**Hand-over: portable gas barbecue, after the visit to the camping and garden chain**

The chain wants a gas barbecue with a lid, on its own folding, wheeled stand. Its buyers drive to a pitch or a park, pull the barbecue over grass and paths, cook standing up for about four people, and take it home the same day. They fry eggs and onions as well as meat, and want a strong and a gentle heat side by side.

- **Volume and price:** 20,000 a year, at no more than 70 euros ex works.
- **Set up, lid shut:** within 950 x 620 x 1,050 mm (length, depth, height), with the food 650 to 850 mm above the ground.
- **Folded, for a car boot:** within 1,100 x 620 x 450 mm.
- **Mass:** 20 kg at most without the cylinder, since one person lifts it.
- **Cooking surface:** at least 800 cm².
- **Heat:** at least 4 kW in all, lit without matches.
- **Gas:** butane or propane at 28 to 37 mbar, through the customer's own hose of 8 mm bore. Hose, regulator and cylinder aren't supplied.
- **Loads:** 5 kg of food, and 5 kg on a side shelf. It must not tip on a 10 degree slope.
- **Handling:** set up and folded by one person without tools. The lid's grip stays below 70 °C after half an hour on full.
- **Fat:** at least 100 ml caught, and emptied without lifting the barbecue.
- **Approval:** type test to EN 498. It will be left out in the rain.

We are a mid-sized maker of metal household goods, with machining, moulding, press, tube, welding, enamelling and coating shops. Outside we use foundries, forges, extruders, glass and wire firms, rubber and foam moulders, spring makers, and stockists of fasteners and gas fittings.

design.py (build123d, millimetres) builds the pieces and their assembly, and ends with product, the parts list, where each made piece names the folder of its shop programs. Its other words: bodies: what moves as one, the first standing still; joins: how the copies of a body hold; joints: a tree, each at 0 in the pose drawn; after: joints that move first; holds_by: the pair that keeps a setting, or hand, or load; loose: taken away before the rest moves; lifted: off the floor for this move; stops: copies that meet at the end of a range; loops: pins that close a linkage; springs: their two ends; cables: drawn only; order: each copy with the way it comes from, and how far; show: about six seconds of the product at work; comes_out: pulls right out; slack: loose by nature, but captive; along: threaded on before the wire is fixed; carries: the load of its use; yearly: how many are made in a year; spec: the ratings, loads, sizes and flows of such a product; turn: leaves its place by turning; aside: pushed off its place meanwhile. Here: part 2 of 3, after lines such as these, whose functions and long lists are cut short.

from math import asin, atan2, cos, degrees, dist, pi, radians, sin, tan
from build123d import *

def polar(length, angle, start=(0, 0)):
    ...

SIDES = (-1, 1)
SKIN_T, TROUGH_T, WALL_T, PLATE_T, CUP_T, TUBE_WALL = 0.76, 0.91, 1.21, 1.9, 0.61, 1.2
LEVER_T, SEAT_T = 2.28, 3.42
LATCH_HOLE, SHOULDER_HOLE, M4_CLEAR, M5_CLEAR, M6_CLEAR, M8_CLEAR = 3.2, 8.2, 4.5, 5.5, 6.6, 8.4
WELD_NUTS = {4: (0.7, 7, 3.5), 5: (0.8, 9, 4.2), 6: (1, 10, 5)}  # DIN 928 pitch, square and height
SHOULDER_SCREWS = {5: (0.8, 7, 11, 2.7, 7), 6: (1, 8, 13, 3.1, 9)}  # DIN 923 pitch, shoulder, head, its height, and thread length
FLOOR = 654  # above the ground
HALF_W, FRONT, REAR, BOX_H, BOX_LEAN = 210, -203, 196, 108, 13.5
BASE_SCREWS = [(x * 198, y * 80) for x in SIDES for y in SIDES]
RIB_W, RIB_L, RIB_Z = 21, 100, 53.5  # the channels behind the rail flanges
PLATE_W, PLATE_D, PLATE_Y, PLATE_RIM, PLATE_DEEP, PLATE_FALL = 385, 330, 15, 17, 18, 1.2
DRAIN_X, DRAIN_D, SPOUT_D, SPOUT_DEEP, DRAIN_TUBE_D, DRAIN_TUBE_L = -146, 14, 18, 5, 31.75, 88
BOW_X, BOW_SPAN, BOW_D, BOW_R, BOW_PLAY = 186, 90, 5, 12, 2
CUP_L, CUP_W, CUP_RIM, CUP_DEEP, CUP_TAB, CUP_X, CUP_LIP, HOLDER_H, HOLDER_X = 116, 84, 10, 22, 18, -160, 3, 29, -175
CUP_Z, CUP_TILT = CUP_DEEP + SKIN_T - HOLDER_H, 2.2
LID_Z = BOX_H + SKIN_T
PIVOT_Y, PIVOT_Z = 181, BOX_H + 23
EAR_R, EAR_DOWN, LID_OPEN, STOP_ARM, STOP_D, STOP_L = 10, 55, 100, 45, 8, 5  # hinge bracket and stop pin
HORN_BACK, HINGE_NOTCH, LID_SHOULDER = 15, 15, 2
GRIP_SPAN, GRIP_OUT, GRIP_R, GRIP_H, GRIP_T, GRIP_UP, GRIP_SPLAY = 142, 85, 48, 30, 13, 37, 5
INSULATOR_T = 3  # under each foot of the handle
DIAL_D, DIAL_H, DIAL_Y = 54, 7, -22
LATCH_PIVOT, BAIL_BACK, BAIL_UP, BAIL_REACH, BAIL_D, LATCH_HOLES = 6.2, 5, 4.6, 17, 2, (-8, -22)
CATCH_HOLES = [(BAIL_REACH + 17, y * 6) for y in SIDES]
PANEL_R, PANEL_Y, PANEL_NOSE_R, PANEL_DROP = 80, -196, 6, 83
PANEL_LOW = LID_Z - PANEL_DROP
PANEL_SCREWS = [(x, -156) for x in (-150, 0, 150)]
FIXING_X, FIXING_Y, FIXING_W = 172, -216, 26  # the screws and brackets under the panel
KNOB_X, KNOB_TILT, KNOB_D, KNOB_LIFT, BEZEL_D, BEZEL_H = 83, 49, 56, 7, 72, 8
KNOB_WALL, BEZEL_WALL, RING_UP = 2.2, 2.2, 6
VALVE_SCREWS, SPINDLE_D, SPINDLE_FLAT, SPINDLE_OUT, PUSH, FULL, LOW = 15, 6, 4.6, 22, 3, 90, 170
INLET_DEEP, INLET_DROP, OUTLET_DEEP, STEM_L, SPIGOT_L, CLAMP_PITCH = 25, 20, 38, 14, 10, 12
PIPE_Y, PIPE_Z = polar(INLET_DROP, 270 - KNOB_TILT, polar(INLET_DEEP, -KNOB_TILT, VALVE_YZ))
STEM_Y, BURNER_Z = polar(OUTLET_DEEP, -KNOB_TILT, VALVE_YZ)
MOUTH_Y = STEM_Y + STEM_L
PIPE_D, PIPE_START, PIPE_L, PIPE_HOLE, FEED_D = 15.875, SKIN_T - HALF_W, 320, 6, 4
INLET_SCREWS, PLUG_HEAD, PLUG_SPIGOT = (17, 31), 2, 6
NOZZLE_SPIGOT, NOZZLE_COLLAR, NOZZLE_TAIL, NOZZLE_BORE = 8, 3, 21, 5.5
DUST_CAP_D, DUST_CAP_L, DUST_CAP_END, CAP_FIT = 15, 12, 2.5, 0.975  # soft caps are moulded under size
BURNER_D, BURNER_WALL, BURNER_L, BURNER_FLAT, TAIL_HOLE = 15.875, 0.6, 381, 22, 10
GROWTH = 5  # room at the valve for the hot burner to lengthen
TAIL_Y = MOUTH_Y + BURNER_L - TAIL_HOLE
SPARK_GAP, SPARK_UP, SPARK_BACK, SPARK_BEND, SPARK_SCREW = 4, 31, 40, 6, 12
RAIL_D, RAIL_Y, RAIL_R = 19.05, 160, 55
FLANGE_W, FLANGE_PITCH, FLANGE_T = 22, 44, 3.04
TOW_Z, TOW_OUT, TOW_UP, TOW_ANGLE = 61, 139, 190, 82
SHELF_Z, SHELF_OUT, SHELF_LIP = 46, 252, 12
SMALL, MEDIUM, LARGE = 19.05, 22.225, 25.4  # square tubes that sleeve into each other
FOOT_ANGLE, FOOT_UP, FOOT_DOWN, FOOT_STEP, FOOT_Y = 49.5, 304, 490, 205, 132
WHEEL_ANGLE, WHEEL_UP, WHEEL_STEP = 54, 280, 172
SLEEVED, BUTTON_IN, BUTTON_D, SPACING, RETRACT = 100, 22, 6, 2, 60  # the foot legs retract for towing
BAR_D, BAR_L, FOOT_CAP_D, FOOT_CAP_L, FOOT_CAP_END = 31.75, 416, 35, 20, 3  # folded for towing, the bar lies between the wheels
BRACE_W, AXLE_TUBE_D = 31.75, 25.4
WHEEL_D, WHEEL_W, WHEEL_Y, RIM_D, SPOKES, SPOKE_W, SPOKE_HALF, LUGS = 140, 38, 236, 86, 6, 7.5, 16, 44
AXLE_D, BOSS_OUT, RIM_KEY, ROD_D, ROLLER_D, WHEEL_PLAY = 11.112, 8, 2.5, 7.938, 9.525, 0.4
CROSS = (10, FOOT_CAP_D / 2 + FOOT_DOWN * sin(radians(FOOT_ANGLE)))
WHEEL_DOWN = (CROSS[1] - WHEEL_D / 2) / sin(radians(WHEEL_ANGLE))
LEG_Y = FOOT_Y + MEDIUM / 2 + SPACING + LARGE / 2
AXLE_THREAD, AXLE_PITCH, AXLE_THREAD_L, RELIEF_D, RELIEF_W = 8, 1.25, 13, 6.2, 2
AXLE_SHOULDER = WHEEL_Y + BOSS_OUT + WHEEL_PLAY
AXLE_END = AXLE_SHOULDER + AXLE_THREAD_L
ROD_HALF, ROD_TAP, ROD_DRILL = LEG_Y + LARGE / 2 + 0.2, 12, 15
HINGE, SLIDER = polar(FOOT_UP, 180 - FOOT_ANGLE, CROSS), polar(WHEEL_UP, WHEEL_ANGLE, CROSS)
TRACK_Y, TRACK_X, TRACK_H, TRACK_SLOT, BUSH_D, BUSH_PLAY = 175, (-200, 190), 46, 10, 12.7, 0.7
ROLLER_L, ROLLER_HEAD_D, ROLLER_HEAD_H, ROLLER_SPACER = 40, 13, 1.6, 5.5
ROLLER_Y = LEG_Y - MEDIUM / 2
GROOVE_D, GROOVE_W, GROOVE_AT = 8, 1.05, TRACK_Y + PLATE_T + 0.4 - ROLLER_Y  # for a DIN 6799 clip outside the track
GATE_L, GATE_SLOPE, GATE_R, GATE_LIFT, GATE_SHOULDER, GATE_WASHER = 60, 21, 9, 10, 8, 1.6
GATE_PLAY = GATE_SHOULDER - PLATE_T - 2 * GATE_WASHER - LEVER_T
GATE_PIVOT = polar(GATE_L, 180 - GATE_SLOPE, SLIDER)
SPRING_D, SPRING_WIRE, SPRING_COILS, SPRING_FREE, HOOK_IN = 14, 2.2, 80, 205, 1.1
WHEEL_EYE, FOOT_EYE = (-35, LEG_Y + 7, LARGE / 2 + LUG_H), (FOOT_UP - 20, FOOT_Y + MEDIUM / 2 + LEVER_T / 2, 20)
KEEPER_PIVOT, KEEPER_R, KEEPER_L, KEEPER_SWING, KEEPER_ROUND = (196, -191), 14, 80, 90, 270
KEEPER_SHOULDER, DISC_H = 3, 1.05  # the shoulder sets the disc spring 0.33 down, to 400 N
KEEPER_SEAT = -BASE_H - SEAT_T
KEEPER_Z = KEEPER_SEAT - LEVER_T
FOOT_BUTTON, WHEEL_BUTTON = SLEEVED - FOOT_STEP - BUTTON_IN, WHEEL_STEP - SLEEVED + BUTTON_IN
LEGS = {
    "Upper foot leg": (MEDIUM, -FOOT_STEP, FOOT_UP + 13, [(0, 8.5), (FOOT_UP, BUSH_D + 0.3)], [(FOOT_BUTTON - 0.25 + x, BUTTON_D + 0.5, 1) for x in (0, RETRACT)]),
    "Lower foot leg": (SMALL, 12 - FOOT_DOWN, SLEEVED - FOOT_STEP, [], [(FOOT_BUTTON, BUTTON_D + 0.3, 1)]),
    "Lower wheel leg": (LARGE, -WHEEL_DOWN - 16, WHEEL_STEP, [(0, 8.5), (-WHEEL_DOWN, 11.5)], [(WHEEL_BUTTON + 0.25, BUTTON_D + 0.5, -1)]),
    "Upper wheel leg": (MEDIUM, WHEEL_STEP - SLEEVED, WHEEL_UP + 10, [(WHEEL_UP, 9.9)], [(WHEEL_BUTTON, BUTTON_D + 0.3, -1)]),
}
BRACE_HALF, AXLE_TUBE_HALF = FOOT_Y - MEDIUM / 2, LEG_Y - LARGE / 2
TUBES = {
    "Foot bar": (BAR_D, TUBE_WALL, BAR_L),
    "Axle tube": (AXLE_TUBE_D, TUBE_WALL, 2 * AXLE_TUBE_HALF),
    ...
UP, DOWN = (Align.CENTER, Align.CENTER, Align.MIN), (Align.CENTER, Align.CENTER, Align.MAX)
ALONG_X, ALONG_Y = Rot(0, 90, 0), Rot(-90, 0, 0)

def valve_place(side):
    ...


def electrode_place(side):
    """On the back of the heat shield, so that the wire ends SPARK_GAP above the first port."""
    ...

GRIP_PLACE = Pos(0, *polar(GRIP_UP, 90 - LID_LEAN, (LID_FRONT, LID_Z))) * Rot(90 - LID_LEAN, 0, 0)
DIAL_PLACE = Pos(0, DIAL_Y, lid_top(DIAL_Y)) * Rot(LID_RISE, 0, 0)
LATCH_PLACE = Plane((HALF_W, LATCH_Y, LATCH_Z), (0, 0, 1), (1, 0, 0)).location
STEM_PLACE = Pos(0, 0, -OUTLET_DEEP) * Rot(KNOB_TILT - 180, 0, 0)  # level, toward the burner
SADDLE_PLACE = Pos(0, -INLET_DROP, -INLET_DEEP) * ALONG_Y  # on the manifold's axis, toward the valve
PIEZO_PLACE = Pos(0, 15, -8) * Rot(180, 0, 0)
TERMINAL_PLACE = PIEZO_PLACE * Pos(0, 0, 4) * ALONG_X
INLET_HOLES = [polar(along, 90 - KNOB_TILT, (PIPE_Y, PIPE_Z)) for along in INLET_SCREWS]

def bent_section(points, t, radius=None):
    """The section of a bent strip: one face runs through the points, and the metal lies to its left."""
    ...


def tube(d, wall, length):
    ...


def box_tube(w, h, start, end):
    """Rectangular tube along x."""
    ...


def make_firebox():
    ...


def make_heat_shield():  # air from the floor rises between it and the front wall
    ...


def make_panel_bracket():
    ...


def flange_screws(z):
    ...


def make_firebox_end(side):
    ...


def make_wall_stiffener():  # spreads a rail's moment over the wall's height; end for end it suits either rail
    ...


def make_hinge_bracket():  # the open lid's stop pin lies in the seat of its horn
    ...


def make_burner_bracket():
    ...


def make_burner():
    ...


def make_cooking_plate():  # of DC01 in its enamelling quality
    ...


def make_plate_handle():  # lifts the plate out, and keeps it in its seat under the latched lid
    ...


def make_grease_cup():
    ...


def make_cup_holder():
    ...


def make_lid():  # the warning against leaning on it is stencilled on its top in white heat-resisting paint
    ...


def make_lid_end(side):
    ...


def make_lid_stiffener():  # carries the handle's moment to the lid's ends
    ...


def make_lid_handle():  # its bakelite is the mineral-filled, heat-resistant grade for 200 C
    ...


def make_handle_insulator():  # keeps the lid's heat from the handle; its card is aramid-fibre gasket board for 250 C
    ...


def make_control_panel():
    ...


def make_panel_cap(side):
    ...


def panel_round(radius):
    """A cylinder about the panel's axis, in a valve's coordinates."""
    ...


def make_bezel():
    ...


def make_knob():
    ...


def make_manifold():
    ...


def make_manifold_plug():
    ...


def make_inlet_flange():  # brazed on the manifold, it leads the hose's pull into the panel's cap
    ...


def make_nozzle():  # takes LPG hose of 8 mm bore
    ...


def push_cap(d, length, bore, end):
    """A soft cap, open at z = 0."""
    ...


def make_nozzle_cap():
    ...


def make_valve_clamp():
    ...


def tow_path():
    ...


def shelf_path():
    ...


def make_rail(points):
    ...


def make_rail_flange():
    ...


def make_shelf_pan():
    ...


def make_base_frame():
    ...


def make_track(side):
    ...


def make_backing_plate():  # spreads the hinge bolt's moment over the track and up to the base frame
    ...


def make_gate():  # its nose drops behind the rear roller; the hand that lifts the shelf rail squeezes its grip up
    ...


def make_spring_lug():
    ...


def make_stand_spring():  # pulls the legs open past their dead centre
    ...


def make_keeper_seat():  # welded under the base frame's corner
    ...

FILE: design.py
def make_leg_keeper():
    lug = HALF_W - KEEPER_PIVOT[0]
    with BuildPart() as keeper:
        with BuildSketch() as blank:
            Polygon((-KEEPER_R, 0), (KEEPER_R, 0), (lug + 13, KEEPER_L + 6), (lug, KEEPER_L + 6), (lug, KEEPER_L - 2), (-2, KEEPER_L - 1), align=None)
            fillet(blank.vertices().filter_by(lambda v: v.Y > 1), 1.2)
            Circle(KEEPER_R)
            Circle(SHOULDER_HOLE / 2, mode=Mode.SUBTRACT)
        extrude(amount=LEVER_T)
    return keeper.part

def make_leg(name):
    square, start, end, holes, buttons = LEGS[name]
    with BuildPart() as leg:
        add(box_tube(square, square, start, end))
        for x, d in holes:
            with Locations(Pos(x, 0, 0) * ALONG_Y):
                Cylinder(d / 2, square, mode=Mode.SUBTRACT)
        for x, d, face in buttons:
            with Locations((x, 0, face * square / 2)):
                Cylinder(d / 2, 4, mode=Mode.SUBTRACT)
        if name == "Lower foot leg":  # coped to the foot bar
            with Locations(Pos(-FOOT_DOWN, 0, 0) * ALONG_Y):
                Cylinder(BAR_D / 2, square, mode=Mode.SUBTRACT)
    return leg.part


def make_tube(name):
    return tube(*TUBES[name])


def make_brace():
    return box_tube(BRACE_W, SMALL, -BRACE_HALF, BRACE_HALF)


def make_pivot_rod():
    with BuildPart() as rod:
        Cylinder(ROD_D / 2, 2 * ROD_HALF)
        with Locations(*[(0, 0, s * ROD_HALF) for s in SIDES]):
            Cylinder(2.5, 2 * ROD_TAP, mode=Mode.SUBTRACT)
            Cylinder(2.1, 2 * ROD_DRILL, mode=Mode.SUBTRACT)
    return rod.part


def make_roller():  # a pin that turns in the leg and rolls in the track
    with BuildPart() as roller:
        Cylinder(ROLLER_HEAD_D / 2, ROLLER_HEAD_H, align=DOWN)
        Cylinder(ROLLER_D / 2, ROLLER_L, align=UP)
        chamfer([roller.edges().sort_by(Axis.Z)[k] for k in (0, -1)], 0.8)
        with Locations((0, 0, GROOVE_AT)):
            add(make_washer(GROOVE_D, ROLLER_HEAD_D, GROOVE_W), mode=Mode.SUBTRACT)
    return roller.part


def make_axle():  # the nuts tighten on its shoulders and leave the wheels free
    r, neck = AXLE_THREAD / 2, AXLE_SHOULDER + RELIEF_W
    end = [(AXLE_D / 2, AXLE_SHOULDER), (RELIEF_D / 2, AXLE_SHOULDER), (RELIEF_D / 2, neck), (r, neck), (r, AXLE_END - 1), (r - 1, AXLE_END), (0, AXLE_END)]
    with BuildPart() as axle:
        with BuildSketch(Plane.XZ):
            Polygon(*end, *[(x, -z) for x, z in reversed(end)], align=None)
        revolve(axis=Axis.Z)
    return axle.part


def make_foot_cap():
    return push_cap(FOOT_CAP_D, FOOT_CAP_L, BAR_D * CAP_FIT, FOOT_CAP_END)


def spoke_hollows():  # open to the wheel's inner side
    with BuildPart() as hollows:
        with BuildSketch(Plane.XY.offset(-SPOKE_HALF)):
            with PolarLocations(RIM_D / 4 + 6, SPOKES):
                Rectangle(RIM_D / 2 - 18, SPOKE_W - 4.4)
        extrude(amount=2 * SPOKE_HALF - 2.4, taper=0.6)
    return hollows.part


def make_wheel_hub():
    r, half, bore = RIM_D / 2, WHEEL_W / 2, AXLE_D / 2 + 0.1
    with BuildPart() as hub:
        with BuildSketch():
            with PolarLocations(r / 2 + 5.5, SPOKES):
                Rectangle(r - 14, SPOKE_W)
        extrude(amount=SPOKE_HALF, both=True, taper=0.6)
        add(spoke_hollows(), mode=Mode.SUBTRACT)
        with BuildSketch(Plane.XZ):
            side = [(r + RIM_KEY, 1.2), (r, 1.5), (r - 0.4, half), (r - 0.6, half + 1), (r - 2.4, half + 1)]
            Polygon(*side, (r - 3, 0), *[(x, -z) for x, z in reversed(side)], align=None)  # rim, keyed into the tyre
            Polygon((bore + 0.2, -half), (8, -half), (8.4, -1.5), (11.8, -1.5), (12.2, 3 - half), (14.4, 3 - half), (14.8, 0), (14.4, half - 2),
                    (12.2, half - 2), (11.8, 1.5), (8.4, 1.5), (8.2, BOSS_OUT), (bore + 0.1, BOSS_OUT), (bore, 0), align=None)  # boss and nut well
        revolve(axis=Axis.Z)
    return hub.part


def make_tyre():
    r, half, rim = WHEEL_D / 2, WHEEL_W / 2, RIM_D / 2
    with BuildPart() as groove:
        with BuildSketch(Plane.XZ):
            Polygon((r - 2.8, 5), (r + 1, 5), (r + 1, half + 1), (r - 11, half + 1), (r - 11, half - 1.5), (r - 6.2, half - 3.5), (r - 3.4, half - 8), align=None)
        extrude(amount=1.6, both=True)
    with BuildPart() as tyre:
        with BuildSketch(Plane.XZ) as section:
            side = [(rim + RIM_KEY, 1.2), (rim, 1.5), (rim - 0.4, half), (r - 15, half), (r - 14, half - 0.8), (r - 13, half), (r - 1.6, half)]
            side += [(r - 1, 4), (r - 0.1, 3.4)]
            Polygon(*side, (r, 0), *[(x, -z) for x, z in reversed(side)], align=None)
            fillet(section.vertices().filter_by(lambda v: v.X > r - 2 and abs(v.Y) > half - 1), 9)
        revolve(axis=Axis.Z)
        for start, flip in ((0, 0), (180 / LUGS, 180)):  # the two rows of tread are staggered
            with PolarLocations(0, LUGS, start), Locations(Rot(flip, 0, 0)):
                add(groove.part, mode=Mode.SUBTRACT)
    return tyre.part


# ---------------------------------------------------------------- bought parts
def make_screw(d, length, head_d, head_h, socket=0):
    """A pan head with a cross recess, or a button head with a hexagon socket."""
    with BuildPart() as screw:
        Cylinder(head_d / 2, head_h, align=UP)
        fillet(screw.edges().sort_by(Axis.Z)[-1], head_h * (0.84 if socket else 0.55))
        Cylinder(d / 2, length, align=DOWN)
        with BuildSketch(Plane.XY.offset(head_h)):
            if socket:
                RegularPolygon(socket / 2, 6, major_radius=False)
            else:
                Rectangle(0.9 * d, 0.2 * d)
                Rectangle(0.2 * d, 0.9 * d)
        extrude(amount=-0.6 * head_h, mode=Mode.SUBTRACT)
    return screw.part


def make_bolt(d, length, flats, head_h):
    with BuildPart() as bolt:
        with BuildSketch():
            RegularPolygon(flats / 2, 6, major_radius=False)
        extrude(amount=head_h)
        Cylinder(d / 2, length, align=DOWN)
    return bolt.part


def make_nut(d, flats, hexagon, height):
    with BuildPart() as nut:
        with BuildSketch():
            RegularPolygon(flats / 2, 6, major_radius=False)
        extrude(amount=hexagon)
        Cylinder(0.47 * flats, height, align=UP)
        Hole(d / 2)
    return nut.part


def make_weld_nut(d):
    _, square, height = WELD_NUTS[d]
    with BuildPart() as nut:
        Box(square, square, height, align=UP)
        Hole(d / 2)
    return nut.part


def make_catch_nut():
    with BuildPart() as nut:
        add(make_nut(3, 5.5, 4, 4))
        add(make_washer(3, 8, 0.8))
    return nut.part


def make_pivot_screw():  # ISO 7380-2 M5 x 10
    with BuildPart() as screw:
        add(make_screw(5, 10, 9.5, 2.75, 3))
        Cylinder(5.9, 1, align=UP)
    return screw.part


def make_open_ring(bore, d, t, gap):
    with BuildPart() as clip:
        add(make_washer(bore, d, t))
        Box(gap, d, t, align=(Align.CENTER, Align.MIN, Align.MIN), mode=Mode.SUBTRACT)
    return clip.part


def make_washer(bore, d, t):
    return tube(d, (d - bore) / 2, t)


def make_rivet(d, grip):
    with BuildPart() as rivet:
        with BuildSketch(Plane.XZ):
            with BuildLine():
                Polyline((0.875 * d, 0), (d / 2, 0), (d / 2, -grip), (0.875 * d, -grip))
                TangentArc((0, 0.6 * d), (0.875 * d, 0), tangent=(1, 0))
                TangentArc((0, -grip - 0.6 * d), (0.875 * d, -grip), tangent=(1, 0))
                Line((0, 0.6 * d), (0, -grip - 0.6 * d))
            make_face()
        revolve(axis=Axis.Z)
    return rivet.part


def make_shoulder_screw(d, length):  # DIN 923
    _, shoulder, head_d, head_h, thread_l = SHOULDER_SCREWS[d]
    with BuildPart() as screw:
        Cylinder(head_d / 2, head_h, align=UP)
        fillet(screw.edges().sort_by(Axis.Z)[-1], 1)
        with Locations((0, 0, head_h)):
            Box(head_d, d / 4, head_h, mode=Mode.SUBTRACT)
        Cylinder(shoulder / 2, length, align=DOWN)
        Cylinder(d / 2, length + thread_l, align=DOWN)
    return screw.part


def make_disc_spring():  # DIN 2093 B 16, drawn free
    with BuildPart() as disc:
        with BuildSketch(Plane.XZ):
            Polygon((8, 0), (8, 0.6), (4.1, DISC_H), (4.1, DISC_H - 0.6), align=None)
        revolve(axis=Axis.Z)
    return disc.part


def make_insert():
    with BuildPart() as insert:
        Cylinder(3.5, 10, align=UP)
        Cylinder(2.5, 8.5, align=UP, mode=Mode.SUBTRACT)
    return insert.part

def make_snap_button(square):
    seat = square / 2 - TUBE_WALL
    with BuildPart() as clip:
        with BuildSketch(Plane.XZ):
            add(bent_section([(5, seat), (-6, seat), (-36, 2.6), (-36, -2.6), (-6, -seat), (5, -seat)], 0.5, 2))
        extrude(amount=4, both=True)
        with Locations((0, 0, seat)):
            Cylinder(BUTTON_D / 2, TUBE_WALL + 3.2, align=UP)
        fillet(clip.faces().sort_by(Axis.Z)[-1].edges(), 1.5)
    return clip.part


def spindle_section(grow=0):
    with BuildSketch() as section:
        Circle((SPINDLE_D + grow) / 2)
        with Locations((0, SPINDLE_FLAT - SPINDLE_D / 2 + grow / 2)):
            Rectangle(SPINDLE_D, SPINDLE_D, align=(Align.CENTER, Align.MIN), mode=Mode.SUBTRACT)
    return section.sketch

def make_valve_body():
    spigot = BURNER_D / 2 - BURNER_WALL - 0.15
    with BuildPart() as body:
        with BuildSketch():
            SlotOverall(2 * VALVE_SCREWS + 10, 10)
        extrude(amount=-5)
        Cylinder(10, OUTLET_DEEP + 4, align=DOWN)
        add(panel_round(PANEL_R - SKIN_T), mode=Mode.INTERSECT)
        with Locations(PIEZO_PLACE):  # the igniter and its terminal
            Cylinder(6, 18, align=UP)
        with Locations(TERMINAL_PLACE):
            Cylinder(1.05, 10, align=UP)
        with Locations(STEM_PLACE):
            Cylinder(8.5, STEM_L - GROWTH, align=UP)
            Cylinder(spigot, STEM_L + SPIGOT_L - 3, align=UP)
            with Locations((0, 0, STEM_L + SPIGOT_L)):  # this nose finds the burner's mouth
                Cone(spigot, 4.8, 3, align=DOWN)
        with Locations(SADDLE_PLACE):
            with Locations((0, 0, 0.1 - PIPE_D / 2)):
                Box(16, 2 * CLAMP_PITCH + 8, PIPE_D / 2 + 12, align=UP)
                Box(16, PIPE_D, PIPE_D / 2 - 0.1, align=UP, mode=Mode.SUBTRACT)
                with GridLocations(1, 2 * CLAMP_PITCH, 1, 2):
                    Cylinder(2, 10, align=UP, mode=Mode.SUBTRACT)
            Cylinder(PIPE_D / 2, 16, rotation=(0, 90, 0), mode=Mode.SUBTRACT)
            Cylinder(5.5, PIPE_D / 2 + 1.2, align=UP, mode=Mode.SUBTRACT)  # the seal's seat
            with Locations((0, 0, PIPE_D / 2 - 2)):
                Cylinder(PIPE_HOLE / 2 - 0.1, 4, align=UP)  # the spigot that enters the manifold
            Cylinder(FEED_D / 2, INLET_DROP, align=UP, mode=Mode.SUBTRACT)
        with Locations((0, 0, -4)):
            Cylinder(5.05, 26, align=DOWN, mode=Mode.SUBTRACT)  # the plug's seat
            Cylinder(FEED_D / 2, OUTLET_DEEP - 2, align=DOWN, mode=Mode.SUBTRACT)
        Cylinder(SPINDLE_D / 2 + 0.1, 10, mode=Mode.SUBTRACT)
        with Locations(STEM_PLACE):
            Cylinder(FEED_D / 2, STEM_L + SPIGOT_L, align=UP, mode=Mode.SUBTRACT)
            with Locations((0, 0, STEM_L + SPIGOT_L)):
                Cylinder(3, 6, align=DOWN, mode=Mode.SUBTRACT)  # M6 x 0.75 for the jet
        with GridLocations(2 * VALVE_SCREWS, 1, 2, 1):
            Cylinder(2, 12, mode=Mode.SUBTRACT)
    return body.part


def make_valve_plug():
    with BuildPart() as plug:
        with Locations((0, 0, -4)):
            Cylinder(5, 26, align=DOWN)
        with BuildSketch(Plane.XY.offset(-4)):
            add(spindle_section(0.1))
        extrude(amount=-4 - PUSH, mode=Mode.SUBTRACT)
        with Locations((0, 0, 2 - INLET_DEEP)):
            Cylinder(FEED_D / 2, 10, align=DOWN, mode=Mode.SUBTRACT)
        for turn, d in ((FULL, FEED_D - 0.2), (LOW, 0.6)):  # the holes for the high and the low flame
            with Locations(Pos(0, 0, -INLET_DEEP) * Rot(0, 0, 180 - turn) * ALONG_Y):
                Cylinder(d / 2, 6, align=UP, mode=Mode.SUBTRACT)
        with Locations(Pos(0, 0, -INLET_DEEP) * Rot(0, 0, 180 - FULL - 18) * ALONG_Y * Pos(0, 0, 3.9)):  # a tapering groove keeps the flame alight between them
            Box(10, 0.6, 2, align=UP, mode=Mode.SUBTRACT)
    return plug.part


def make_valve_spindle():
    with BuildPart() as spindle:
        with BuildSketch(Plane.XY.offset(-8)):
            add(spindle_section())
        extrude(amount=SPINDLE_OUT + 8)
    return spindle.part


def make_saddle_seal():
    with BuildPart() as seal:
        with Locations((0, 0, PIPE_D / 2 + 1.2)):
            Cylinder(5.2, 5, align=DOWN)
        Hole(PIPE_HOLE / 2)
        Cylinder(PIPE_D / 2 - 0.35, 16, rotation=(0, 90, 0), mode=Mode.SUBTRACT)
    return seal.part


def make_jet():  # 0.77 mm gives 2.4 kW on butane at 30 mbar
    with BuildPart() as jet:
        with BuildSketch():
            RegularPolygon(3.5, 6, major_radius=False)
        extrude(amount=2.5)
        Cylinder(3, 4.5, align=DOWN)
        with Locations((0, 0, 2.5)):
            Cone(3.15, 2.1, 1, align=UP)
        with BuildSketch(Plane.XZ):
            Polygon((0, -4.5), (1.5, -4.5), (1.5, 1.2), (0.385, 2.3), (0.385, 3.5), (0, 3.5), align=None)
        revolve(axis=Axis.Z, mode=Mode.SUBTRACT)
    return jet.part


def make_electrode_ceramic():
    with BuildPart() as ceramic:
        with Locations((0, 0, -SPARK_BACK)):
            Cylinder(2.5, SPARK_BACK + 20, align=UP)
        chamfer(ceramic.edges().filter_by(GeomType.CIRCLE), 0.5)
        with Locations((0, 0, 1.2)):
            Cylinder(4, 4, align=UP)
        Hole(0.75)
    return ceramic.part


def make_electrode_wire():
    with BuildPart() as wire:
        with BuildLine():
            FilletPolyline((0, 0, -SPARK_BACK), (0, 0, SPARK_UP), (-SPARK_BEND, 0, SPARK_UP), radius=1.8)
        with BuildSketch(Plane.XY.offset(-SPARK_BACK)):
            Circle(0.75)
        sweep()
        with Locations((0, 0, -SPARK_BACK)):
            Cylinder(1.05, 9, align=DOWN)
        chamfer(wire.edges().group_by(Axis.Z)[0], 0.5)
    return wire.part


def make_electrode_bracket():
    with BuildPart() as bracket:
        with BuildSketch():
            SlotCenterToCenter(SPARK_SCREW, 12)
            for side, d in zip(SIDES, (5.04, 4.3)):
                with Locations((side * SPARK_SCREW / 2, 0)):
                    Circle(d / 2, mode=Mode.SUBTRACT)
        extrude(amount=1.2)
    return bracket.part.moved(Pos(SPARK_SCREW / 2, 0, 0))


def make_thermometer():
    r = DIAL_D / 2
    with BuildPart() as case:
        with BuildSketch(Plane.XZ) as section:
            Polygon((0, -40), (2, -40), (2, -10), (4, -10), (4, 0), (r - 3, 0), (r, 3), (r, DIAL_H - 1.5), (r - 2, DIAL_H), (r - 4, DIAL_H), (r - 4, 3), (0, 3), align=None)
        revolve(axis=Axis.Z)
    return case.part


def make_thermometer_dial():
    with BuildPart() as dial:
        Cylinder(DIAL_D / 2 - 4, 1, align=UP)
        with Locations((0, 0, 1)), PolarLocations(DIAL_D / 2 - 8, 13, -45, 270, endpoint=True):
            Box(4, 0.7, 0.8, mode=Mode.SUBTRACT)
    return dial.part


def make_thermometer_hand():
    with BuildPart() as hand:
        with BuildSketch():
            Circle(2)
            Polygon((0, -1), (16, -0.3), (16, 0.3), (0, 1), align=None)
        extrude(amount=0.6)
    return hand.part


def make_latch_base():
    with BuildPart() as base:
        with Locations((-11.75, 0, 0)):
            Box(30.5, 9.7, 1, align=UP)
        with BuildSketch(Plane.XZ.offset(3.85), Plane.XZ.offset(-4.85)):
            with Locations((0, LATCH_PIVOT)):
                Circle(3.5)
                Rectangle(7, LATCH_PIVOT, align=(Align.CENTER, Align.MAX))
        extrude(amount=1)
        with Locations(*[(x, 0) for x in LATCH_HOLES]):
            Hole(LATCH_HOLE / 2)
        with Locations(Pos(0, 0, LATCH_PIVOT) * ALONG_Y):
            Cylinder(1.25, 13.4)
    return base.part


def make_latch_lever():
    with BuildPart() as lever:
        with BuildSketch(Plane.XZ):
            Polygon((0, 11), (-22, 11), (-22, 9), (-6, 2.6), (0, 1.4), align=None)
            with Locations((0, LATCH_PIVOT)):
                Circle(4.8)
        extrude(amount=6, both=True)
        Box(60, 10, 20, mode=Mode.SUBTRACT)
        with Locations((10, 0, 10)):
            Box(20, 10, 4, mode=Mode.SUBTRACT)
        with BuildSketch(Plane.XZ):  # the finger tab
            Polygon((-22, 10), (-26, 10), (-31, 12), (-31, 13), (-26, 11), (-22, 11), align=None)
        extrude(amount=6, both=True)
        for x, z, r in ((0, LATCH_PIVOT, 1.3), (-BAIL_BACK, BAIL_UP, BAIL_D / 2 + 0.05)):
            with Locations(Pos(x, 0, z) * ALONG_Y):
                Cylinder(r, 20, mode=Mode.SUBTRACT)
    return lever.part


def make_latch_bail():
    far = BAIL_REACH + BAIL_D / 2
    with BuildPart() as bail:
        with BuildLine(Plane.XY.offset(BAIL_UP)):
            FilletPolyline((-BAIL_BACK, -5, 0), (-BAIL_BACK, -8, 0), (far, -8, 0), (far, 8, 0), (-BAIL_BACK, 8, 0), (-BAIL_BACK, 5, 0), radius=1.6)
        with BuildSketch(Plane((-BAIL_BACK, -5, BAIL_UP), z_dir=(0, 1, 0))):
            Circle(BAIL_D / 2)
        sweep()
    return bail.part


def make_latch_catch():
    x = CATCH_HOLES[0][0]
    with BuildPart() as catch:
        with BuildSketch():
            with Locations((x, 0)):
                SlotCenterToCenter(2 * CATCH_HOLES[1][1], 9, rotation=90)
            Polygon((BAIL_REACH + 2, -4.75), (x, -8), (x, 8), (BAIL_REACH + 2, 4.75), align=None)
            with Locations(*CATCH_HOLES):
                Circle(LATCH_HOLE / 2, mode=Mode.SUBTRACT)
        extrude(amount=1)
        with BuildSketch(Plane.XZ):
            add(bent_section([(BAIL_REACH + 1, 8), (BAIL_REACH - 1, 6.4), (BAIL_REACH - 1, 0), (BAIL_REACH + 2, 0)], 1, 1.6))
        extrude(amount=4.75, both=True)
    return catch.part


# ---------------------------------------------------------------- assembly
BOX = Pos(0, 0, FLOOR)
FOOT = Pos(CROSS[0], 0, CROSS[1]) * Rot(0, FOOT_ANGLE - 180, 0)
WHEEL = Pos(CROSS[0], 0, CROSS[1]) * Rot(0, -WHEEL_ANGLE, 0)
VALVES = [BOX * valve_place(s) for s in SIDES]
SPARKS = [BOX * electrode_place(s) for s in SIDES]
LATCH, GRIP, DIAL = BOX * LATCH_PLACE, BOX * GRIP_PLACE, BOX * DIAL_PLACE
INLET = BOX * Pos(PIPE_START, PIPE_Y, PIPE_Z) * Rot(0, -90, 0)
FLIP = Rot(180, 0, 0)
AXLE_XZ, BAR_XZ = polar(-WHEEL_DOWN, WHEEL_ANGLE, CROSS), polar(FOOT_DOWN, -FOOT_ANGLE, CROSS)
INLET_FLANGE = BOX * Pos(PIPE_START, PIPE_Y, PIPE_Z) * Plane.YZ.location * Rot(0, 0, 90 - KNOB_TILT)
GATE = Pos(GATE_PIVOT[0], TRACK_Y, GATE_PIVOT[1]) * ALONG_Y
KEEPER = BOX * Pos(*KEEPER_PIVOT, KEEPER_SEAT)
SPRING_LUGS = [WHEEL * Pos(WHEEL_EYE) * Rot(90, 0, 0), FOOT * Pos(FOOT_EYE) * Rot(90, 180, 0)]
SPRING_WAY = SPRING_LUGS[1].position - SPRING_LUGS[0].position
SPRING_L = SPRING_WAY.length - 2 * HOOK_IN
SPRING = Plane(SPRING_LUGS[0].position, SPRING_WAY.cross(Vector(0, 1, 0)).cross(SPRING_WAY), SPRING_WAY).location * Pos(0, 0, HOOK_IN)
EAR_X = HALF_W - WALL_T
MOUNTS = [(-1, TOW_Z), (1, SHELF_Z)]


def outward(xz, y):
    """Front and rear places at that distance from the middle, with z pointing outward."""
    return [Pos(xz[0], s * y, xz[1]) * Rot(-90 * s, 0, 0) for s in SIDES]


def sideways(side, x, y, z):
    return BOX * Pos(side * x, y, z) * Rot(0, 90 * side, 0)


if __name__ == "__main__":
    hinge_bracket, burner, bezel, knob, rail_flange = make_hinge_bracket(), make_burner(), make_bezel(), make_knob(), make_rail_flange()
    legs, tubes = {name: make_leg(name) for name in LEGS}, {name: make_tube(name) for name in TUBES}
    hub, tyre, foot_cap, clamp = make_wheel_hub(), make_tyre(), make_foot_cap(), make_valve_clamp()
    valve, plug, spindle, seal, jet = make_valve_body(), make_valve_plug(), make_valve_spindle(), make_saddle_seal(), make_jet()
    short_m4, m4, m5, m6 = make_screw(4, 6, 8, 3.1), make_screw(4, 8, 8, 3.1), make_screw(5, 8, 9.5, 3.7), make_screw(6, 12, 10.5, 3.3, 4)
    nuts, m8_washer, m8_nut = {d: make_weld_nut(d) for d in WELD_NUTS}, make_washer(8.4, 16, 1.6), make_nut(8, 13, 6.8, 9.2)
    assembly = Compound(children=[
        BOX * make_firebox(),  # Firebox-1
        BOX * Pos(-HALF_W, 0, 0) * make_firebox_end(-1),  # Left wall-1
        BOX * Pos(HALF_W, 0, 0) * make_firebox_end(1),  # Right wall-1
        *[BOX * Pos(x, PIVOT_Y, PIVOT_Z) * Plane.YZ.location * hinge_bracket for x in (-EAR_X, EAR_X - PLATE_T)],  # Hinge bracket
        *[BOX * Pos(x, y, BOX_H - TROUGH_T) * FLIP * nuts[4] for x, y in PANEL_SCREWS],  # M4 weld nut
        *[place * Pos(SPARK_SCREW, 0, -CUP_T) * FLIP * nuts[4] for place in SPARKS],  # M4 weld nut
        *[BOX * Pos(s * KNOB_X, TAIL_Y, BURNER_Z - BURNER_WALL - WALL_T) * FLIP * nuts[4] for s in SIDES],  # M4 weld nut
        *[BOX * Pos(s * FIXING_X, FIXING_Y, PANEL_LOW + SKIN_T + WALL_T) * nuts[4] for s in SIDES],  # M4 weld nut
        *[INLET_FLANGE * Pos(x, 0, PLATE_T) * nuts[4] for x in INLET_SCREWS],  # M4 weld nut
        *[BOX * Pos(x, y, TROUGH_T + WALL_T) * nuts[5] for x, y in BASE_SCREWS],  # M5 weld nut
        *[sideways(s, EAR_X - PLATE_T, PIVOT_Y, PIVOT_Z) * FLIP * nuts[5] for s in SIDES],  # M5 weld nut
        *[sideways(s, EAR_X - WALL_T, *at) * FLIP * nuts[6] for s, z in MOUNTS for at in flange_screws(z)],  # M6 weld nut
        KEEPER * Pos(0, 0, SEAT_T) * nuts[6],  # M6 weld nut-9
        *[sideways(s, EAR_X, y * RAIL_Y, RIB_Z) * FLIP * make_wall_stiffener() for s in SIDES for y in SIDES],  # Wall stiffener
        BOX * make_heat_shield(),  # Heat shield-1
        *[BOX * Pos(s * FIXING_X, 0, 0) * make_panel_bracket() for s in SIDES],  # Panel bracket
        BOX * Pos(DRAIN_X, PLATE_Y, -WALL_T) * tubes["Drain tube"],  # Drain tube-1
        BOX * Pos(0, TAIL_Y, BURNER_Z - BURNER_WALL) * make_burner_bracket(),  # Burner bracket-1
        *[BOX * Pos(s * KNOB_X, MOUTH_Y, BURNER_Z) * ALONG_Y * burner for s in SIDES],  # Burner
        *[BOX * Pos(s * KNOB_X, TAIL_Y, BURNER_Z + BURNER_WALL) * short_m4 for s in SIDES],  # Firebox screw
        *[place * make_electrode_ceramic() for place in SPARKS],  # Electrode
        *[place * make_electrode_wire() for place in SPARKS],  # Electrode wire
        *[place * make_electrode_bracket() for place in SPARKS],  # Electrode bracket
        *[place * Pos(SPARK_SCREW, 0, 1.2) * short_m4 for place in SPARKS],  # Firebox screw
        BOX * Pos(0, PLATE_Y, BOX_H) * make_cooking_plate(),  # Cooking plate-1
        *[BOX * Pos(s * BOW_X, 0, 0) * make_plate_handle() for s in SIDES],  # Plate handle
        BOX * Pos(HOLDER_X, PLATE_Y, -HOLDER_H) * make_cup_holder(),  # Cup holder-1
        BOX * Pos(CUP_X, PLATE_Y, CUP_Z) * make_grease_cup(),  # Grease cup-1
        BOX * make_control_panel(),  # Control panel-1
        BOX * Pos(-HALF_W, 0, 0) * make_panel_cap(-1),  # Left panel cap-1
        BOX * Pos(HALF_W, 0, 0) * make_panel_cap(1),  # Right panel cap-1
        *[BOX * Pos(x, y, LID_Z) * short_m4 for x, y in PANEL_SCREWS],  # Firebox screw
        *[BOX * Pos(s * FIXING_X, FIXING_Y, PANEL_LOW) * FLIP * short_m4 for s in SIDES],  # Firebox screw
        BOX * Pos(PIPE_START, PIPE_Y, PIPE_Z) * Plane.YZ.location * make_manifold(),  # Manifold-1
        INLET * Pos(0, 0, -PIPE_L) * make_manifold_plug(),  # Manifold plug-1
        INLET_FLANGE * make_inlet_flange(),  # Inlet flange-1
        INLET * make_nozzle(),  # Nozzle-1
        INLET * Pos(0, 0, NOZZLE_COLLAR + NOZZLE_TAIL + DUST_CAP_END - DUST_CAP_L) * make_nozzle_cap(),  # Nozzle cap-1
        *[place * valve for place in VALVES],  # Valve body
        *[place * plug for place in VALVES],  # Valve plug
        *[place * spindle for place in VALVES],  # Valve spindle
        *[place * SADDLE_PLACE * seal for place in VALVES],  # Saddle seal
        *[place * STEM_PLACE * Pos(0, 0, STEM_L + SPIGOT_L) * jet for place in VALVES],  # Jet
        *[place * SADDLE_PLACE * FLIP * Pos(0, 0, PIPE_D / 2) * clamp for place in VALVES],  # Valve clamp
        *[place * SADDLE_PLACE * FLIP * Pos(0, s * CLAMP_PITCH, PIPE_D / 2 + PLATE_T) * m4 for place in VALVES for s in SIDES],  # Valve screw
        *[place * bezel for place in VALVES],  # Bezel
        *[place * Pos(s * VALVE_SCREWS, 0, SKIN_T + BEZEL_WALL) * make_washer(4.3, 9, 0.5) for place in VALVES for s in SIDES],  # Bezel washer
        *[place * Pos(s * VALVE_SCREWS, 0, SKIN_T + BEZEL_WALL + 0.5) * m4 for place in VALVES for s in SIDES],  # Valve screw
        *[sideways(-1, HALF_W, *at) * m4 for at in INLET_HOLES],  # Valve screw
        *[place * Pos(0, 0, KNOB_LIFT) * knob for place in VALVES],  # Knob
        *[place * Pos(0, 0, KNOB_LIFT + RING_UP) * make_open_ring(8.4, 9.4, 5, 1.5) for place in VALVES],  # Knob ring
        BOX * make_lid(),  # Lid-1

        GRIP * Pos(0, 0, -SKIN_T) * FLIP * make_lid_stiffener(),  # Lid stiffener-1
        BOX * Pos(-HALF_W, 0, 0) * make_lid_end(-1),  # Left lid end-1
        BOX * Pos(HALF_W, 0, 0) * make_lid_end(1),  # Right lid end-1
        *[sideways(s, HALF_W - SKIN_T, *polar(STOP_ARM, 90 + LID_OPEN, (PIVOT_Y, PIVOT_Z))) * Cylinder(STOP_D / 2, STOP_L, align=DOWN) for s in SIDES],  # Lid stop

        *[sideways(s, EAR_X + LID_SHOULDER, PIVOT_Y, PIVOT_Z) * make_shoulder_screw(5, LID_SHOULDER) for s in SIDES],  # Lid screw
        *[GRIP * Pos(s * GRIP_SPAN / 2, 0, 0) * make_handle_insulator() for s in SIDES],  # Handle insulator
        GRIP * Pos(0, 0, INSULATOR_T) * make_lid_handle(),  # Lid handle-1
        *[GRIP * Pos(s * GRIP_SPAN / 2, 0, INSULATOR_T) * make_insert() for s in SIDES],  # Handle insert
        *[GRIP * Pos(s * GRIP_SPAN / 2, 0, -SKIN_T - WALL_T) * FLIP * make_screw(5, 12, 9.5, 3.7) for s in SIDES],  # Handle screw
        DIAL * make_thermometer(),  # Thermometer-1
        DIAL * Pos(0, 0, 3) * make_thermometer_dial(),  # Thermometer dial-1
        DIAL * Pos(0, 0, 4) * Rot(0, 0, 225) * make_thermometer_hand(),  # Thermometer hand-1
        DIAL * Pos(0, 0, DIAL_H - 1.5) * Cylinder(DIAL_D / 2 - 4, 1, align=UP),  # Thermometer glass-1
        DIAL * Pos(0, 0, -SKIN_T) * FLIP * make_nut(8, 13, 4, 4),  # Thermometer nut-1
        LATCH * make_latch_base(),  # Latch base-1
        LATCH * make_latch_lever(),  # Latch lever-1
        LATCH * make_latch_bail(),  # Latch bail-1
        LATCH * make_latch_catch(),  # Latch catch-1
        *[LATCH * Pos(x, 0, 1) * make_rivet(3, 1 + WALL_T) for x in LATCH_HOLES],  # Latch rivet
        *[LATCH * Pos(x, y, 1) * make_screw(3, 6, 5.6, 2.4) for x, y in CATCH_HOLES],  # Catch screw
        *[LATCH * Pos(x, y, -SKIN_T) * FLIP * make_catch_nut() for x, y in CATCH_HOLES],  # Catch nut
        BOX * Pos(-HALF_W - FLANGE_T, 0, TOW_Z) * Rot(0, 0, 180) * make_rail(tow_path()),  # Tow handle-1
        BOX * Pos(HALF_W + FLANGE_T, 0, SHELF_Z) * make_rail(shelf_path()),  # Shelf rail-1
        BOX * Pos(HALF_W + FLANGE_T, 0, SHELF_Z - RAIL_D / 2 - TROUGH_T) * make_shelf_pan(),  # Shelf pan-1
        *[sideways(s, HALF_W, y * RAIL_Y, z) * rail_flange for s, z in MOUNTS for y in SIDES],  # Rail flange
        *[sideways(s, HALF_W + FLANGE_T, *at) * m6 for s, z in MOUNTS for at in flange_screws(z)],  # Flange screw
        BOX * make_base_frame(),  # Base frame-1
        *[BOX * Pos(x, y, -WALL_T) * FLIP * m5 for x, y in BASE_SCREWS],  # Pan screw
        BOX * Pos(0, -TRACK_Y, 0) * make_track(-1),  # Front track-1
        BOX * Pos(0, TRACK_Y, 0) * make_track(1),  # Rear track-1
        *[Pos(HINGE[0], y, HINGE[1]) * Rot(90, 0, 0) * make_backing_plate() for y in (SEAT_T - TRACK_Y, TRACK_Y)],  # Backing plate
        GATE * FLIP * make_shoulder_screw(6, GATE_SHOULDER),  # Gate screw-1
        *[GATE * Pos(0, 0, PLATE_T + k * GATE_WASHER) * m8_washer for k in (0, 1)],  # Gate washer
        GATE * Pos(0, 0, GATE_SHOULDER - GATE_PLAY / 2) * FLIP * make_gate(),  # Gate-1
        GATE * Pos(0, 0, GATE_SHOULDER) * make_washer(6.4, 12, GATE_WASHER),  # Gate nut washer-1
        GATE * Pos(0, 0, GATE_SHOULDER + GATE_WASHER) * make_nut(6, 10, 4.5, 6),  # Gate nut-1
        KEEPER * make_keeper_seat(),  # Keeper seat-1
        BOX * Pos(*KEEPER_PIVOT, KEEPER_Z) * make_leg_keeper(),  # Leg keeper-1
        KEEPER * Pos(0, 0, -LEVER_T) * FLIP * make_disc_spring(),  # Disc spring-1
        KEEPER * Pos(0, 0, -KEEPER_SHOULDER) * FLIP * make_shoulder_screw(6, KEEPER_SHOULDER),  # Keeper screw-1
        *[FOOT * Pos(0, s * FOOT_Y, 0) * legs["Upper foot leg"] for s in SIDES],  # Upper foot leg
        *[FOOT * Pos(0, s * FOOT_Y, 0) * legs["Lower foot leg"] for s in SIDES],  # Lower foot leg
        *[FOOT * Pos(FOOT_BUTTON, s * FOOT_Y, 0) * make_snap_button(SMALL) for s in SIDES],  # Foot leg button
        FOOT * Rot(0, 0, 90) * make_brace(),  # Brace-1
        outward(BAR_XZ, -BAR_L / 2)[1] * tubes["Foot bar"],  # Foot bar-1
        *[place * foot_cap for place in outward(BAR_XZ, BAR_L / 2 + FOOT_CAP_END - FOOT_CAP_L)],  # Foot cap
        *[place * tubes["Hinge spacer"] for place in outward(HINGE, BRACE_HALF - BUSH_PLAY)],  # Hinge spacer
        *[place * FLIP * m8_washer for place in outward(HINGE, BRACE_HALF - BUSH_PLAY)],  # Hinge washer
        *[place * FLIP * make_bolt(8, 70, 13, 5.3) for place in outward(HINGE, BRACE_HALF - BUSH_PLAY - 1.6)],  # Hinge bolt
        *[place * make_nut(8, 13, 6, 8) for place in outward(HINGE, TRACK_Y + PLATE_T)],  # Hinge nut
        *[WHEEL * Pos(0, s * LEG_Y, 0) * legs["Lower wheel leg"] for s in SIDES],  # Lower wheel leg
        *[WHEEL * Pos(0, s * LEG_Y, 0) * legs["Upper wheel leg"] for s in SIDES],  # Upper wheel leg
        *[WHEEL * Pos(WHEEL_BUTTON, s * LEG_Y, 0) * Rot(0, 180, 0) * make_snap_button(MEDIUM) for s in SIDES],  # Wheel leg button
        outward(CROSS, 0)[1] * make_pivot_rod(),  # Pivot rod-1
        *[place * make_pivot_screw() for place in outward(CROSS, ROD_HALF)],  # Pivot screw
        *[place * m8_washer for place in outward(CROSS, FOOT_Y + MEDIUM / 2 + 0.2)],  # Pivot washer
        *[place * make_roller() for place in outward(SLIDER, ROLLER_Y)],  # Roller
        *[place * tubes["Roller spacer"] for place in outward(SLIDER, ROLLER_Y + MEDIUM + 0.3)],  # Roller spacer
        *[place * Rot(0, 0, 90 + 90 * s) * make_open_ring(GROOVE_D, 16, 1, 6.5) for s, place in zip(SIDES, outward(SLIDER, ROLLER_Y + GROOVE_AT))],  # Roller clip
        *[place * make_spring_lug() for place in SPRING_LUGS],  # Spring lug
        SPRING * make_stand_spring(),  # Stand spring-1
        outward(AXLE_XZ, -AXLE_TUBE_HALF)[1] * tubes["Axle tube"],  # Axle tube-1
        outward(AXLE_XZ, 0)[1] * make_axle(),  # Axle-1
        *[place * tubes["Wheel spacer"] for place in outward(AXLE_XZ, LEG_Y + LARGE / 2)],  # Wheel spacer
        *[place * Rot(0, 0, 12) * hub for place in outward(AXLE_XZ, WHEEL_Y)],  # Wheel hub
        *[place * Rot(0, 0, 12) * tyre for place in outward(AXLE_XZ, WHEEL_Y)],  # Tyre
        *[place * m8_washer for place in outward(AXLE_XZ, AXLE_SHOULDER)],  # Wheel washer
        *[place * m8_nut for place in outward(AXLE_XZ, AXLE_SHOULDER + 1.6)],  # Wheel nut
    ])


def copies(name, *numbers):
    return [f"{name}-{n}" for n in numbers or (1, 2)]


def point(place, *local):
    return list((place * Pos(*local or (0, 0, 0))).position)


def way(place, *local):
    return list((place * Pos(*local or (0, 0, 1))).position - place.position)


def put(names, direction=None, travel=None):
    step = {"put": names if isinstance(names, list) else [names]}
    return {**step, "from": direction, "travel": travel} if direction else step


def pair(name, axis, travel):
    """The first copy comes from the negative side of the axis, the second from the positive."""
    return [put(f"{name}-{n}", [s * v for v in axis], travel) for n, s in enumerate(SIDES, 1)]


def with_nuts(name, direction, travel):
    """A piece and its weld nuts, joined beforehand."""
    return {"group": f"{name} with nuts", "steps": [put(name), put(NUTS_ON[name], direction, travel)]}


def made(name, material, finish):
    return {name: {"folder": name.lower().replace(" ", "_"), "material": material, "finish": finish}}


def thread(male, d, pitch, start, end):
    return {"male": male, "d": d, "pitch": pitch, "from": start, "to": end}


def unit(name, material, finish, grams, *threads):
    return {"bought": name, "material": material, "finish": finish, "grams": grams, "threads": list(threads)}


def shoulder_screw(d, length, finish, grams):
    pitch, *_, thread_l = SHOULDER_SCREWS[d]
    return unit(f"shoulder screw DIN 923 M{d} x {length}", "steel", finish, grams, thread(True, d, pitch, [0, 0, -length], [0, 0, -length - thread_l]))


X, Y, Z = [1, 0, 0], [0, 1, 0], [0, 0, 1]
LEFT, FORWARD, BELOW = [-1, 0, 0], [0, -1, 0], [0, 0, -1]
BLACK, HOT_BLACK, PLASTIC = "#222224 paint", "#222224 heat-resisting paint", "#1c1c1e plastic"
VALVE, ELECTRODE = "barbecue gas valve with piezo igniter, saddle mount, spindle 6, 3 kW", "bracket spark electrode, ceramic 5 x 60, M4 screw"
THERMOMETER, TOGGLE = "bimetal lid thermometer 54, 50 to 350 C, M8 stem", "toggle latch 50 x 18, wire bail, zinc steel, 300 N"
PIECES = {}
for name in ("Firebox", "Left wall", "Right wall", "Wall stiffener", "Heat shield", "Hinge bracket", "Burner bracket", "Panel bracket", "Cup holder",
             "Control panel", "Left panel cap", "Right panel cap", "Lid", "Lid stiffener", "Left lid end", "Right lid end"):
    PIECES |= made(name, "steel DC01", HOT_BLACK)
for name in ("Inlet flange", "Shelf pan", "Rail flange", "Base frame", "Front track", "Rear track", "Backing plate", "Keeper seat", "Spring lug"):
    PIECES |= made(name, "steel DC01", BLACK)
for name in (*LEGS, "Brace", "Foot bar", "Axle tube", "Wheel spacer", "Tow handle", "Shelf rail", "Manifold", "Nozzle"):
    PIECES |= made(name, "mild steel S235", BLACK)
for name in ("Pivot rod", "Hinge spacer", "Roller spacer"):
    PIECES |= made(name, "mild steel S235", "zinc steel")
PIECES |= made("Roller", "cold-heading steel C10C", "zinc steel") | made("Manifold plug", "cold-heading steel C10C", BLACK)
PIECES |= made("Axle", "steel C45", "zinc steel") | made("Stand spring", "spring steel", BLACK)
PIECES |= made("Drain tube", "mild steel S235", HOT_BLACK) | made("Plate handle", "mild steel S235", "black enamel")
for name in ("Burner", "Grease cup", "Leg keeper"):
    PIECES |= made(name, "stainless steel 304", "stainless steel")
for name, material in {"Knob": "PA6", "Bezel": "PA6-GF30", "Lid handle": "bakelite", "Handle insulator": "card", "Wheel hub": "PP", "Tyre": "foam", "Foot cap": "TPE", "Nozzle cap": "rubber NBR"}.items():
    PIECES |= made(name, material, PLASTIC)
PIECES |= made("Cooking plate", "steel DC01", "black enamel") | made("Valve clamp", "steel DC01", "zinc steel") | made("Gate", "steel DC01", "zinc steel")
for name, size in {"Firebox screw": "ISO7045 M4x6", "Valve screw": "ISO7045 M4x8", "Pan screw": "ISO7045 M5x8", "Handle screw": "ISO7045 M5x12", "Flange screw": "ISO7380 M6x12",
                   "Hinge bolt": "ISO4017 M8x70", "Hinge washer": "ISO7089 M8", "Roller clip": "DIN6799 8",
                   "Wheel nut": "ISO7040 M8", "Wheel washer": "ISO7089 M8", "Thermometer nut": "ISO4035 M8", "Pivot washer": "NYLON M8",
                   "Bezel washer": "DIN137 M4", "Gate washer": "ISO7089 M8", "Gate nut washer": "ISO7089 M6",
                   "Latch rivet": "RIVET 3x2.21", "Catch screw": "ISO7045 M3x6"}.items():
    PIECES[name] = {"bought": size}
for name in ("Firebox screw", "Pan screw", "Handle screw", "Catch screw"):
    PIECES[name]["finish"] = "stainless steel"
PIECES["Flange screw"]["finish"] = "blackened steel"  # like the lid's and the legs' pivot screws it is black zinc plated
for d, (pitch, square, height) in WELD_NUTS.items():
    PIECES[f"M{d} weld nut"] = unit(f"square weld nut DIN 928 M{d}", "mild steel S235", BLACK, round(0.006 * square ** 2 * height, 1), thread(False, d, pitch, [0, 0, 0], [0, 0, height]))
PIECES |= {
    "Valve body": unit(VALVE, "aluminium", "aluminium", 60,
                       *[thread(False, 4, 0.7, [s * VALVE_SCREWS, 0, 0], [s * VALVE_SCREWS, 0, -5]) for s in SIDES],
                       *[thread(False, 4, 0.7, *[point(SADDLE_PLACE, 0, s * CLAMP_PITCH, z - PIPE_D / 2) for z in (0.1, 10)]) for s in SIDES],
                       thread(False, 6, 0.75, *[point(STEM_PLACE, 0, 0, STEM_L + SPIGOT_L - z) for z in (0, 6)])),
    "Valve plug": unit(VALVE, "brass", "brass", 14),
    "Valve spindle": unit(VALVE, "steel", "zinc steel", 5),
    "Saddle seal": unit("saddle seal for 16 mm gas manifold, FKM", "rubber FKM", "black rubber", 0.2),
    "Jet": unit("gas jet M6x0.75, 0.77 mm", "brass", "brass", 1.6, thread(True, 6, 0.75, [0, 0, -4.5], [0, 0, 0])),
    "Electrode": unit(ELECTRODE, "alumina ceramic", "white glazed ceramic", 4.5),
    "Electrode wire": unit(ELECTRODE, "heat-resisting steel", "stainless steel", 1.5),
    "Electrode bracket": unit(ELECTRODE, "stainless steel 304", "stainless steel", 2.4),
    "Thermometer": unit(THERMOMETER, "stainless steel 304", "chrome", 35, thread(True, 8, 1.25, [0, 0, 0], [0, 0, -10])),
    "Thermometer dial": unit(THERMOMETER, "aluminium", "white paint", 2),
    "Thermometer hand": unit(THERMOMETER, "aluminium", "dark grey paint", 0.1),
    "Thermometer glass": unit(THERMOMETER, "glass", "clear", 4),
    "Latch base": unit(TOGGLE, "zinc steel", "zinc steel", 3.6),
    "Latch lever": unit(TOGGLE, "zinc steel", "zinc steel", 4.9),
    "Latch bail": unit(TOGGLE, "zinc steel", "zinc steel", 1.8),
    "Latch catch": unit("long catch plate for toggle latch 50, zinc steel, 400 N", "zinc steel", "zinc steel", 3),
    "Catch nut": unit("serrated flange nut M3", "steel", "zinc steel", 0.7, thread(False, 3, 0.5, [0, 0, 0], [0, 0, 4])),
    # The tracks run too hot for nuts with nylon inserts
    "Hinge nut": unit("all-metal lock nut ISO 7042 M8, class 8", "steel", "zinc steel", 5.5, thread(False, 8, 1.25, [0, 0, 0], [0, 0, 8])),
    "Gate nut": unit("all-metal lock nut ISO 7042 M6, class 8", "steel", "zinc steel", 2.5, thread(False, 6, 1, [0, 0, 0], [0, 0, 6])),
    "Lid screw": shoulder_screw(5, LID_SHOULDER, "blackened steel", 4),
    "Gate screw": shoulder_screw(6, GATE_SHOULDER, "zinc steel", 8),
    "Keeper screw": shoulder_screw(6, KEEPER_SHOULDER, "zinc steel", 6),  # set with thread locker
    "Disc spring": unit("disc spring DIN 2093 B, 16 x 8.2 x 0.6, 410 N", "stainless spring steel 301", "stainless steel", 0.7) | {"flexible": True},
    "Lid stop": unit("unthreaded weld pin 8 x 5", "mild steel S235", HOT_BLACK, 2),
    "Pivot screw": unit("flanged round-head screw ISO 7380-2 M5 x 10 with locking patch", "steel", "blackened steel", 3, thread(True, 5, 0.8, [0, 0, 0], [0, 0, -10])),
    "Handle insert": unit("knurled moulding insert M5, blind, 7 x 10", "brass", "brass", 1.8, thread(False, 5, 0.8, [0, 0, 0], [0, 0, 8.5])),
    "Knob ring": unit("compression ring for a slit hub of 8.7 mm", "spring steel", "zinc steel", 0.5) | {"flexible": True},
    "Foot leg button": unit("tube snap button 6 mm, single, for 19 mm square tube", "spring steel", "zinc steel", 3.6) | {"flexible": True},
    "Wheel leg button": unit("tube snap button 6 mm, single, for 22 mm square tube", "spring steel", "zinc steel", 3.9) | {"flexible": True},
}

FACE, FOOT_WAY, WHEEL_WAY = way(VALVES[0]), way(FOOT, 1, 0, 0), way(WHEEL, 1, 0, 0)
BACK = [-v for v in FACE]
NUTS_ON = {"Firebox-1": copies("M4 weld nut", 1, 2, 3), "Heat shield-1": copies("M4 weld nut", 4, 5), "Burner bracket-1": copies("M4 weld nut", 6, 7),
           "Panel bracket-1": ["M4 weld nut-8"], "Panel bracket-2": ["M4 weld nut-9"], "Inlet flange-1": copies("M4 weld nut", 10, 11),
           "Left wall-1": copies("M5 weld nut"), "Right wall-1": copies("M5 weld nut", 3, 4), "Hinge bracket-1": ["M5 weld nut-5"], "Hinge bracket-2": ["M5 weld nut-6"],
           **{f"Wall stiffener-{n}": copies("M6 weld nut", 2 * n - 1, 2 * n) for n in (1, 2, 3, 4)}, "Keeper seat-1": ["M6 weld nut-9"]}


def scaled(direction, length):
    return [v * length for v in direction]


def wall_steps(wall, fittings, inward):
    """An end wall gets its nuts, hinge bracket and stiffeners, and then goes into the firebox."""
    steps = [put(wall), put(NUTS_ON[wall], Z, 10), *[put(f"@{name} with nuts", inward, 30) for name in fittings]]
    return [*[with_nuts(name, inward, 20) for name in fittings], {"group": f"{wall} fitted", "steps": steps}, put(f"@{wall} fitted", scaled(inward, -1), 40)]


product = {
    "name": "Portable two-burner gas barbecue on a folding trolley",
    "yearly": 20000,
    "pieces": PIECES,
    "bodies": {
        "frame": ["Firebox-1"],
        "lid": ["Lid-1", "Lid stiffener-1", "Left lid end-1", "Right lid end-1", *copies("Lid stop"), "Lid handle-1", *copies("Handle insert"), *copies("Handle insulator"), *copies("Handle screw"),
                "Thermometer-1", "Thermometer dial-1", "Thermometer hand-1", "Thermometer glass-1", "Thermometer nut-1", "Latch catch-1", *copies("Catch screw"), *copies("Catch nut")],
        "latch lever": ["Latch lever-1"],
        "latch bail": ["Latch bail-1"],
        **{f"plug {n}": [f"Valve plug-{n}"] for n in (1, 2)},
        **{f"knob {n}": [f"Valve spindle-{n}", f"Knob-{n}", f"Knob ring-{n}"] for n in (1, 2)},
        "cup": ["Grease cup-1"],
        "nozzle cap": ["Nozzle cap-1"],
        "gate": ["Gate-1"],
        "keeper": ["Leg keeper-1"],
        "foot legs": [*copies("Upper foot leg"), *copies("Lower foot leg"), *copies("Foot leg button"), "Brace-1", "Spring lug-2", "Foot bar-1", *copies("Foot cap"), *copies("Pivot washer")],
        # The rollers, the pivot rod and the axle are free to turn in these legs
        "wheel legs": [*copies("Lower wheel leg"), *copies("Upper wheel leg"), *copies("Wheel leg button"), "Pivot rod-1", *copies("Pivot screw"),
                       *copies("Roller"), *copies("Roller spacer"), *copies("Roller clip"), "Spring lug-1", "Axle tube-1", "Axle-1",
                       *copies("Wheel spacer"), *copies("Wheel washer"), *copies("Wheel nut")],
        **{f"wheel {n}": [f"Wheel hub-{n}", f"Tyre-{n}"] for n in (1, 2)},
    },
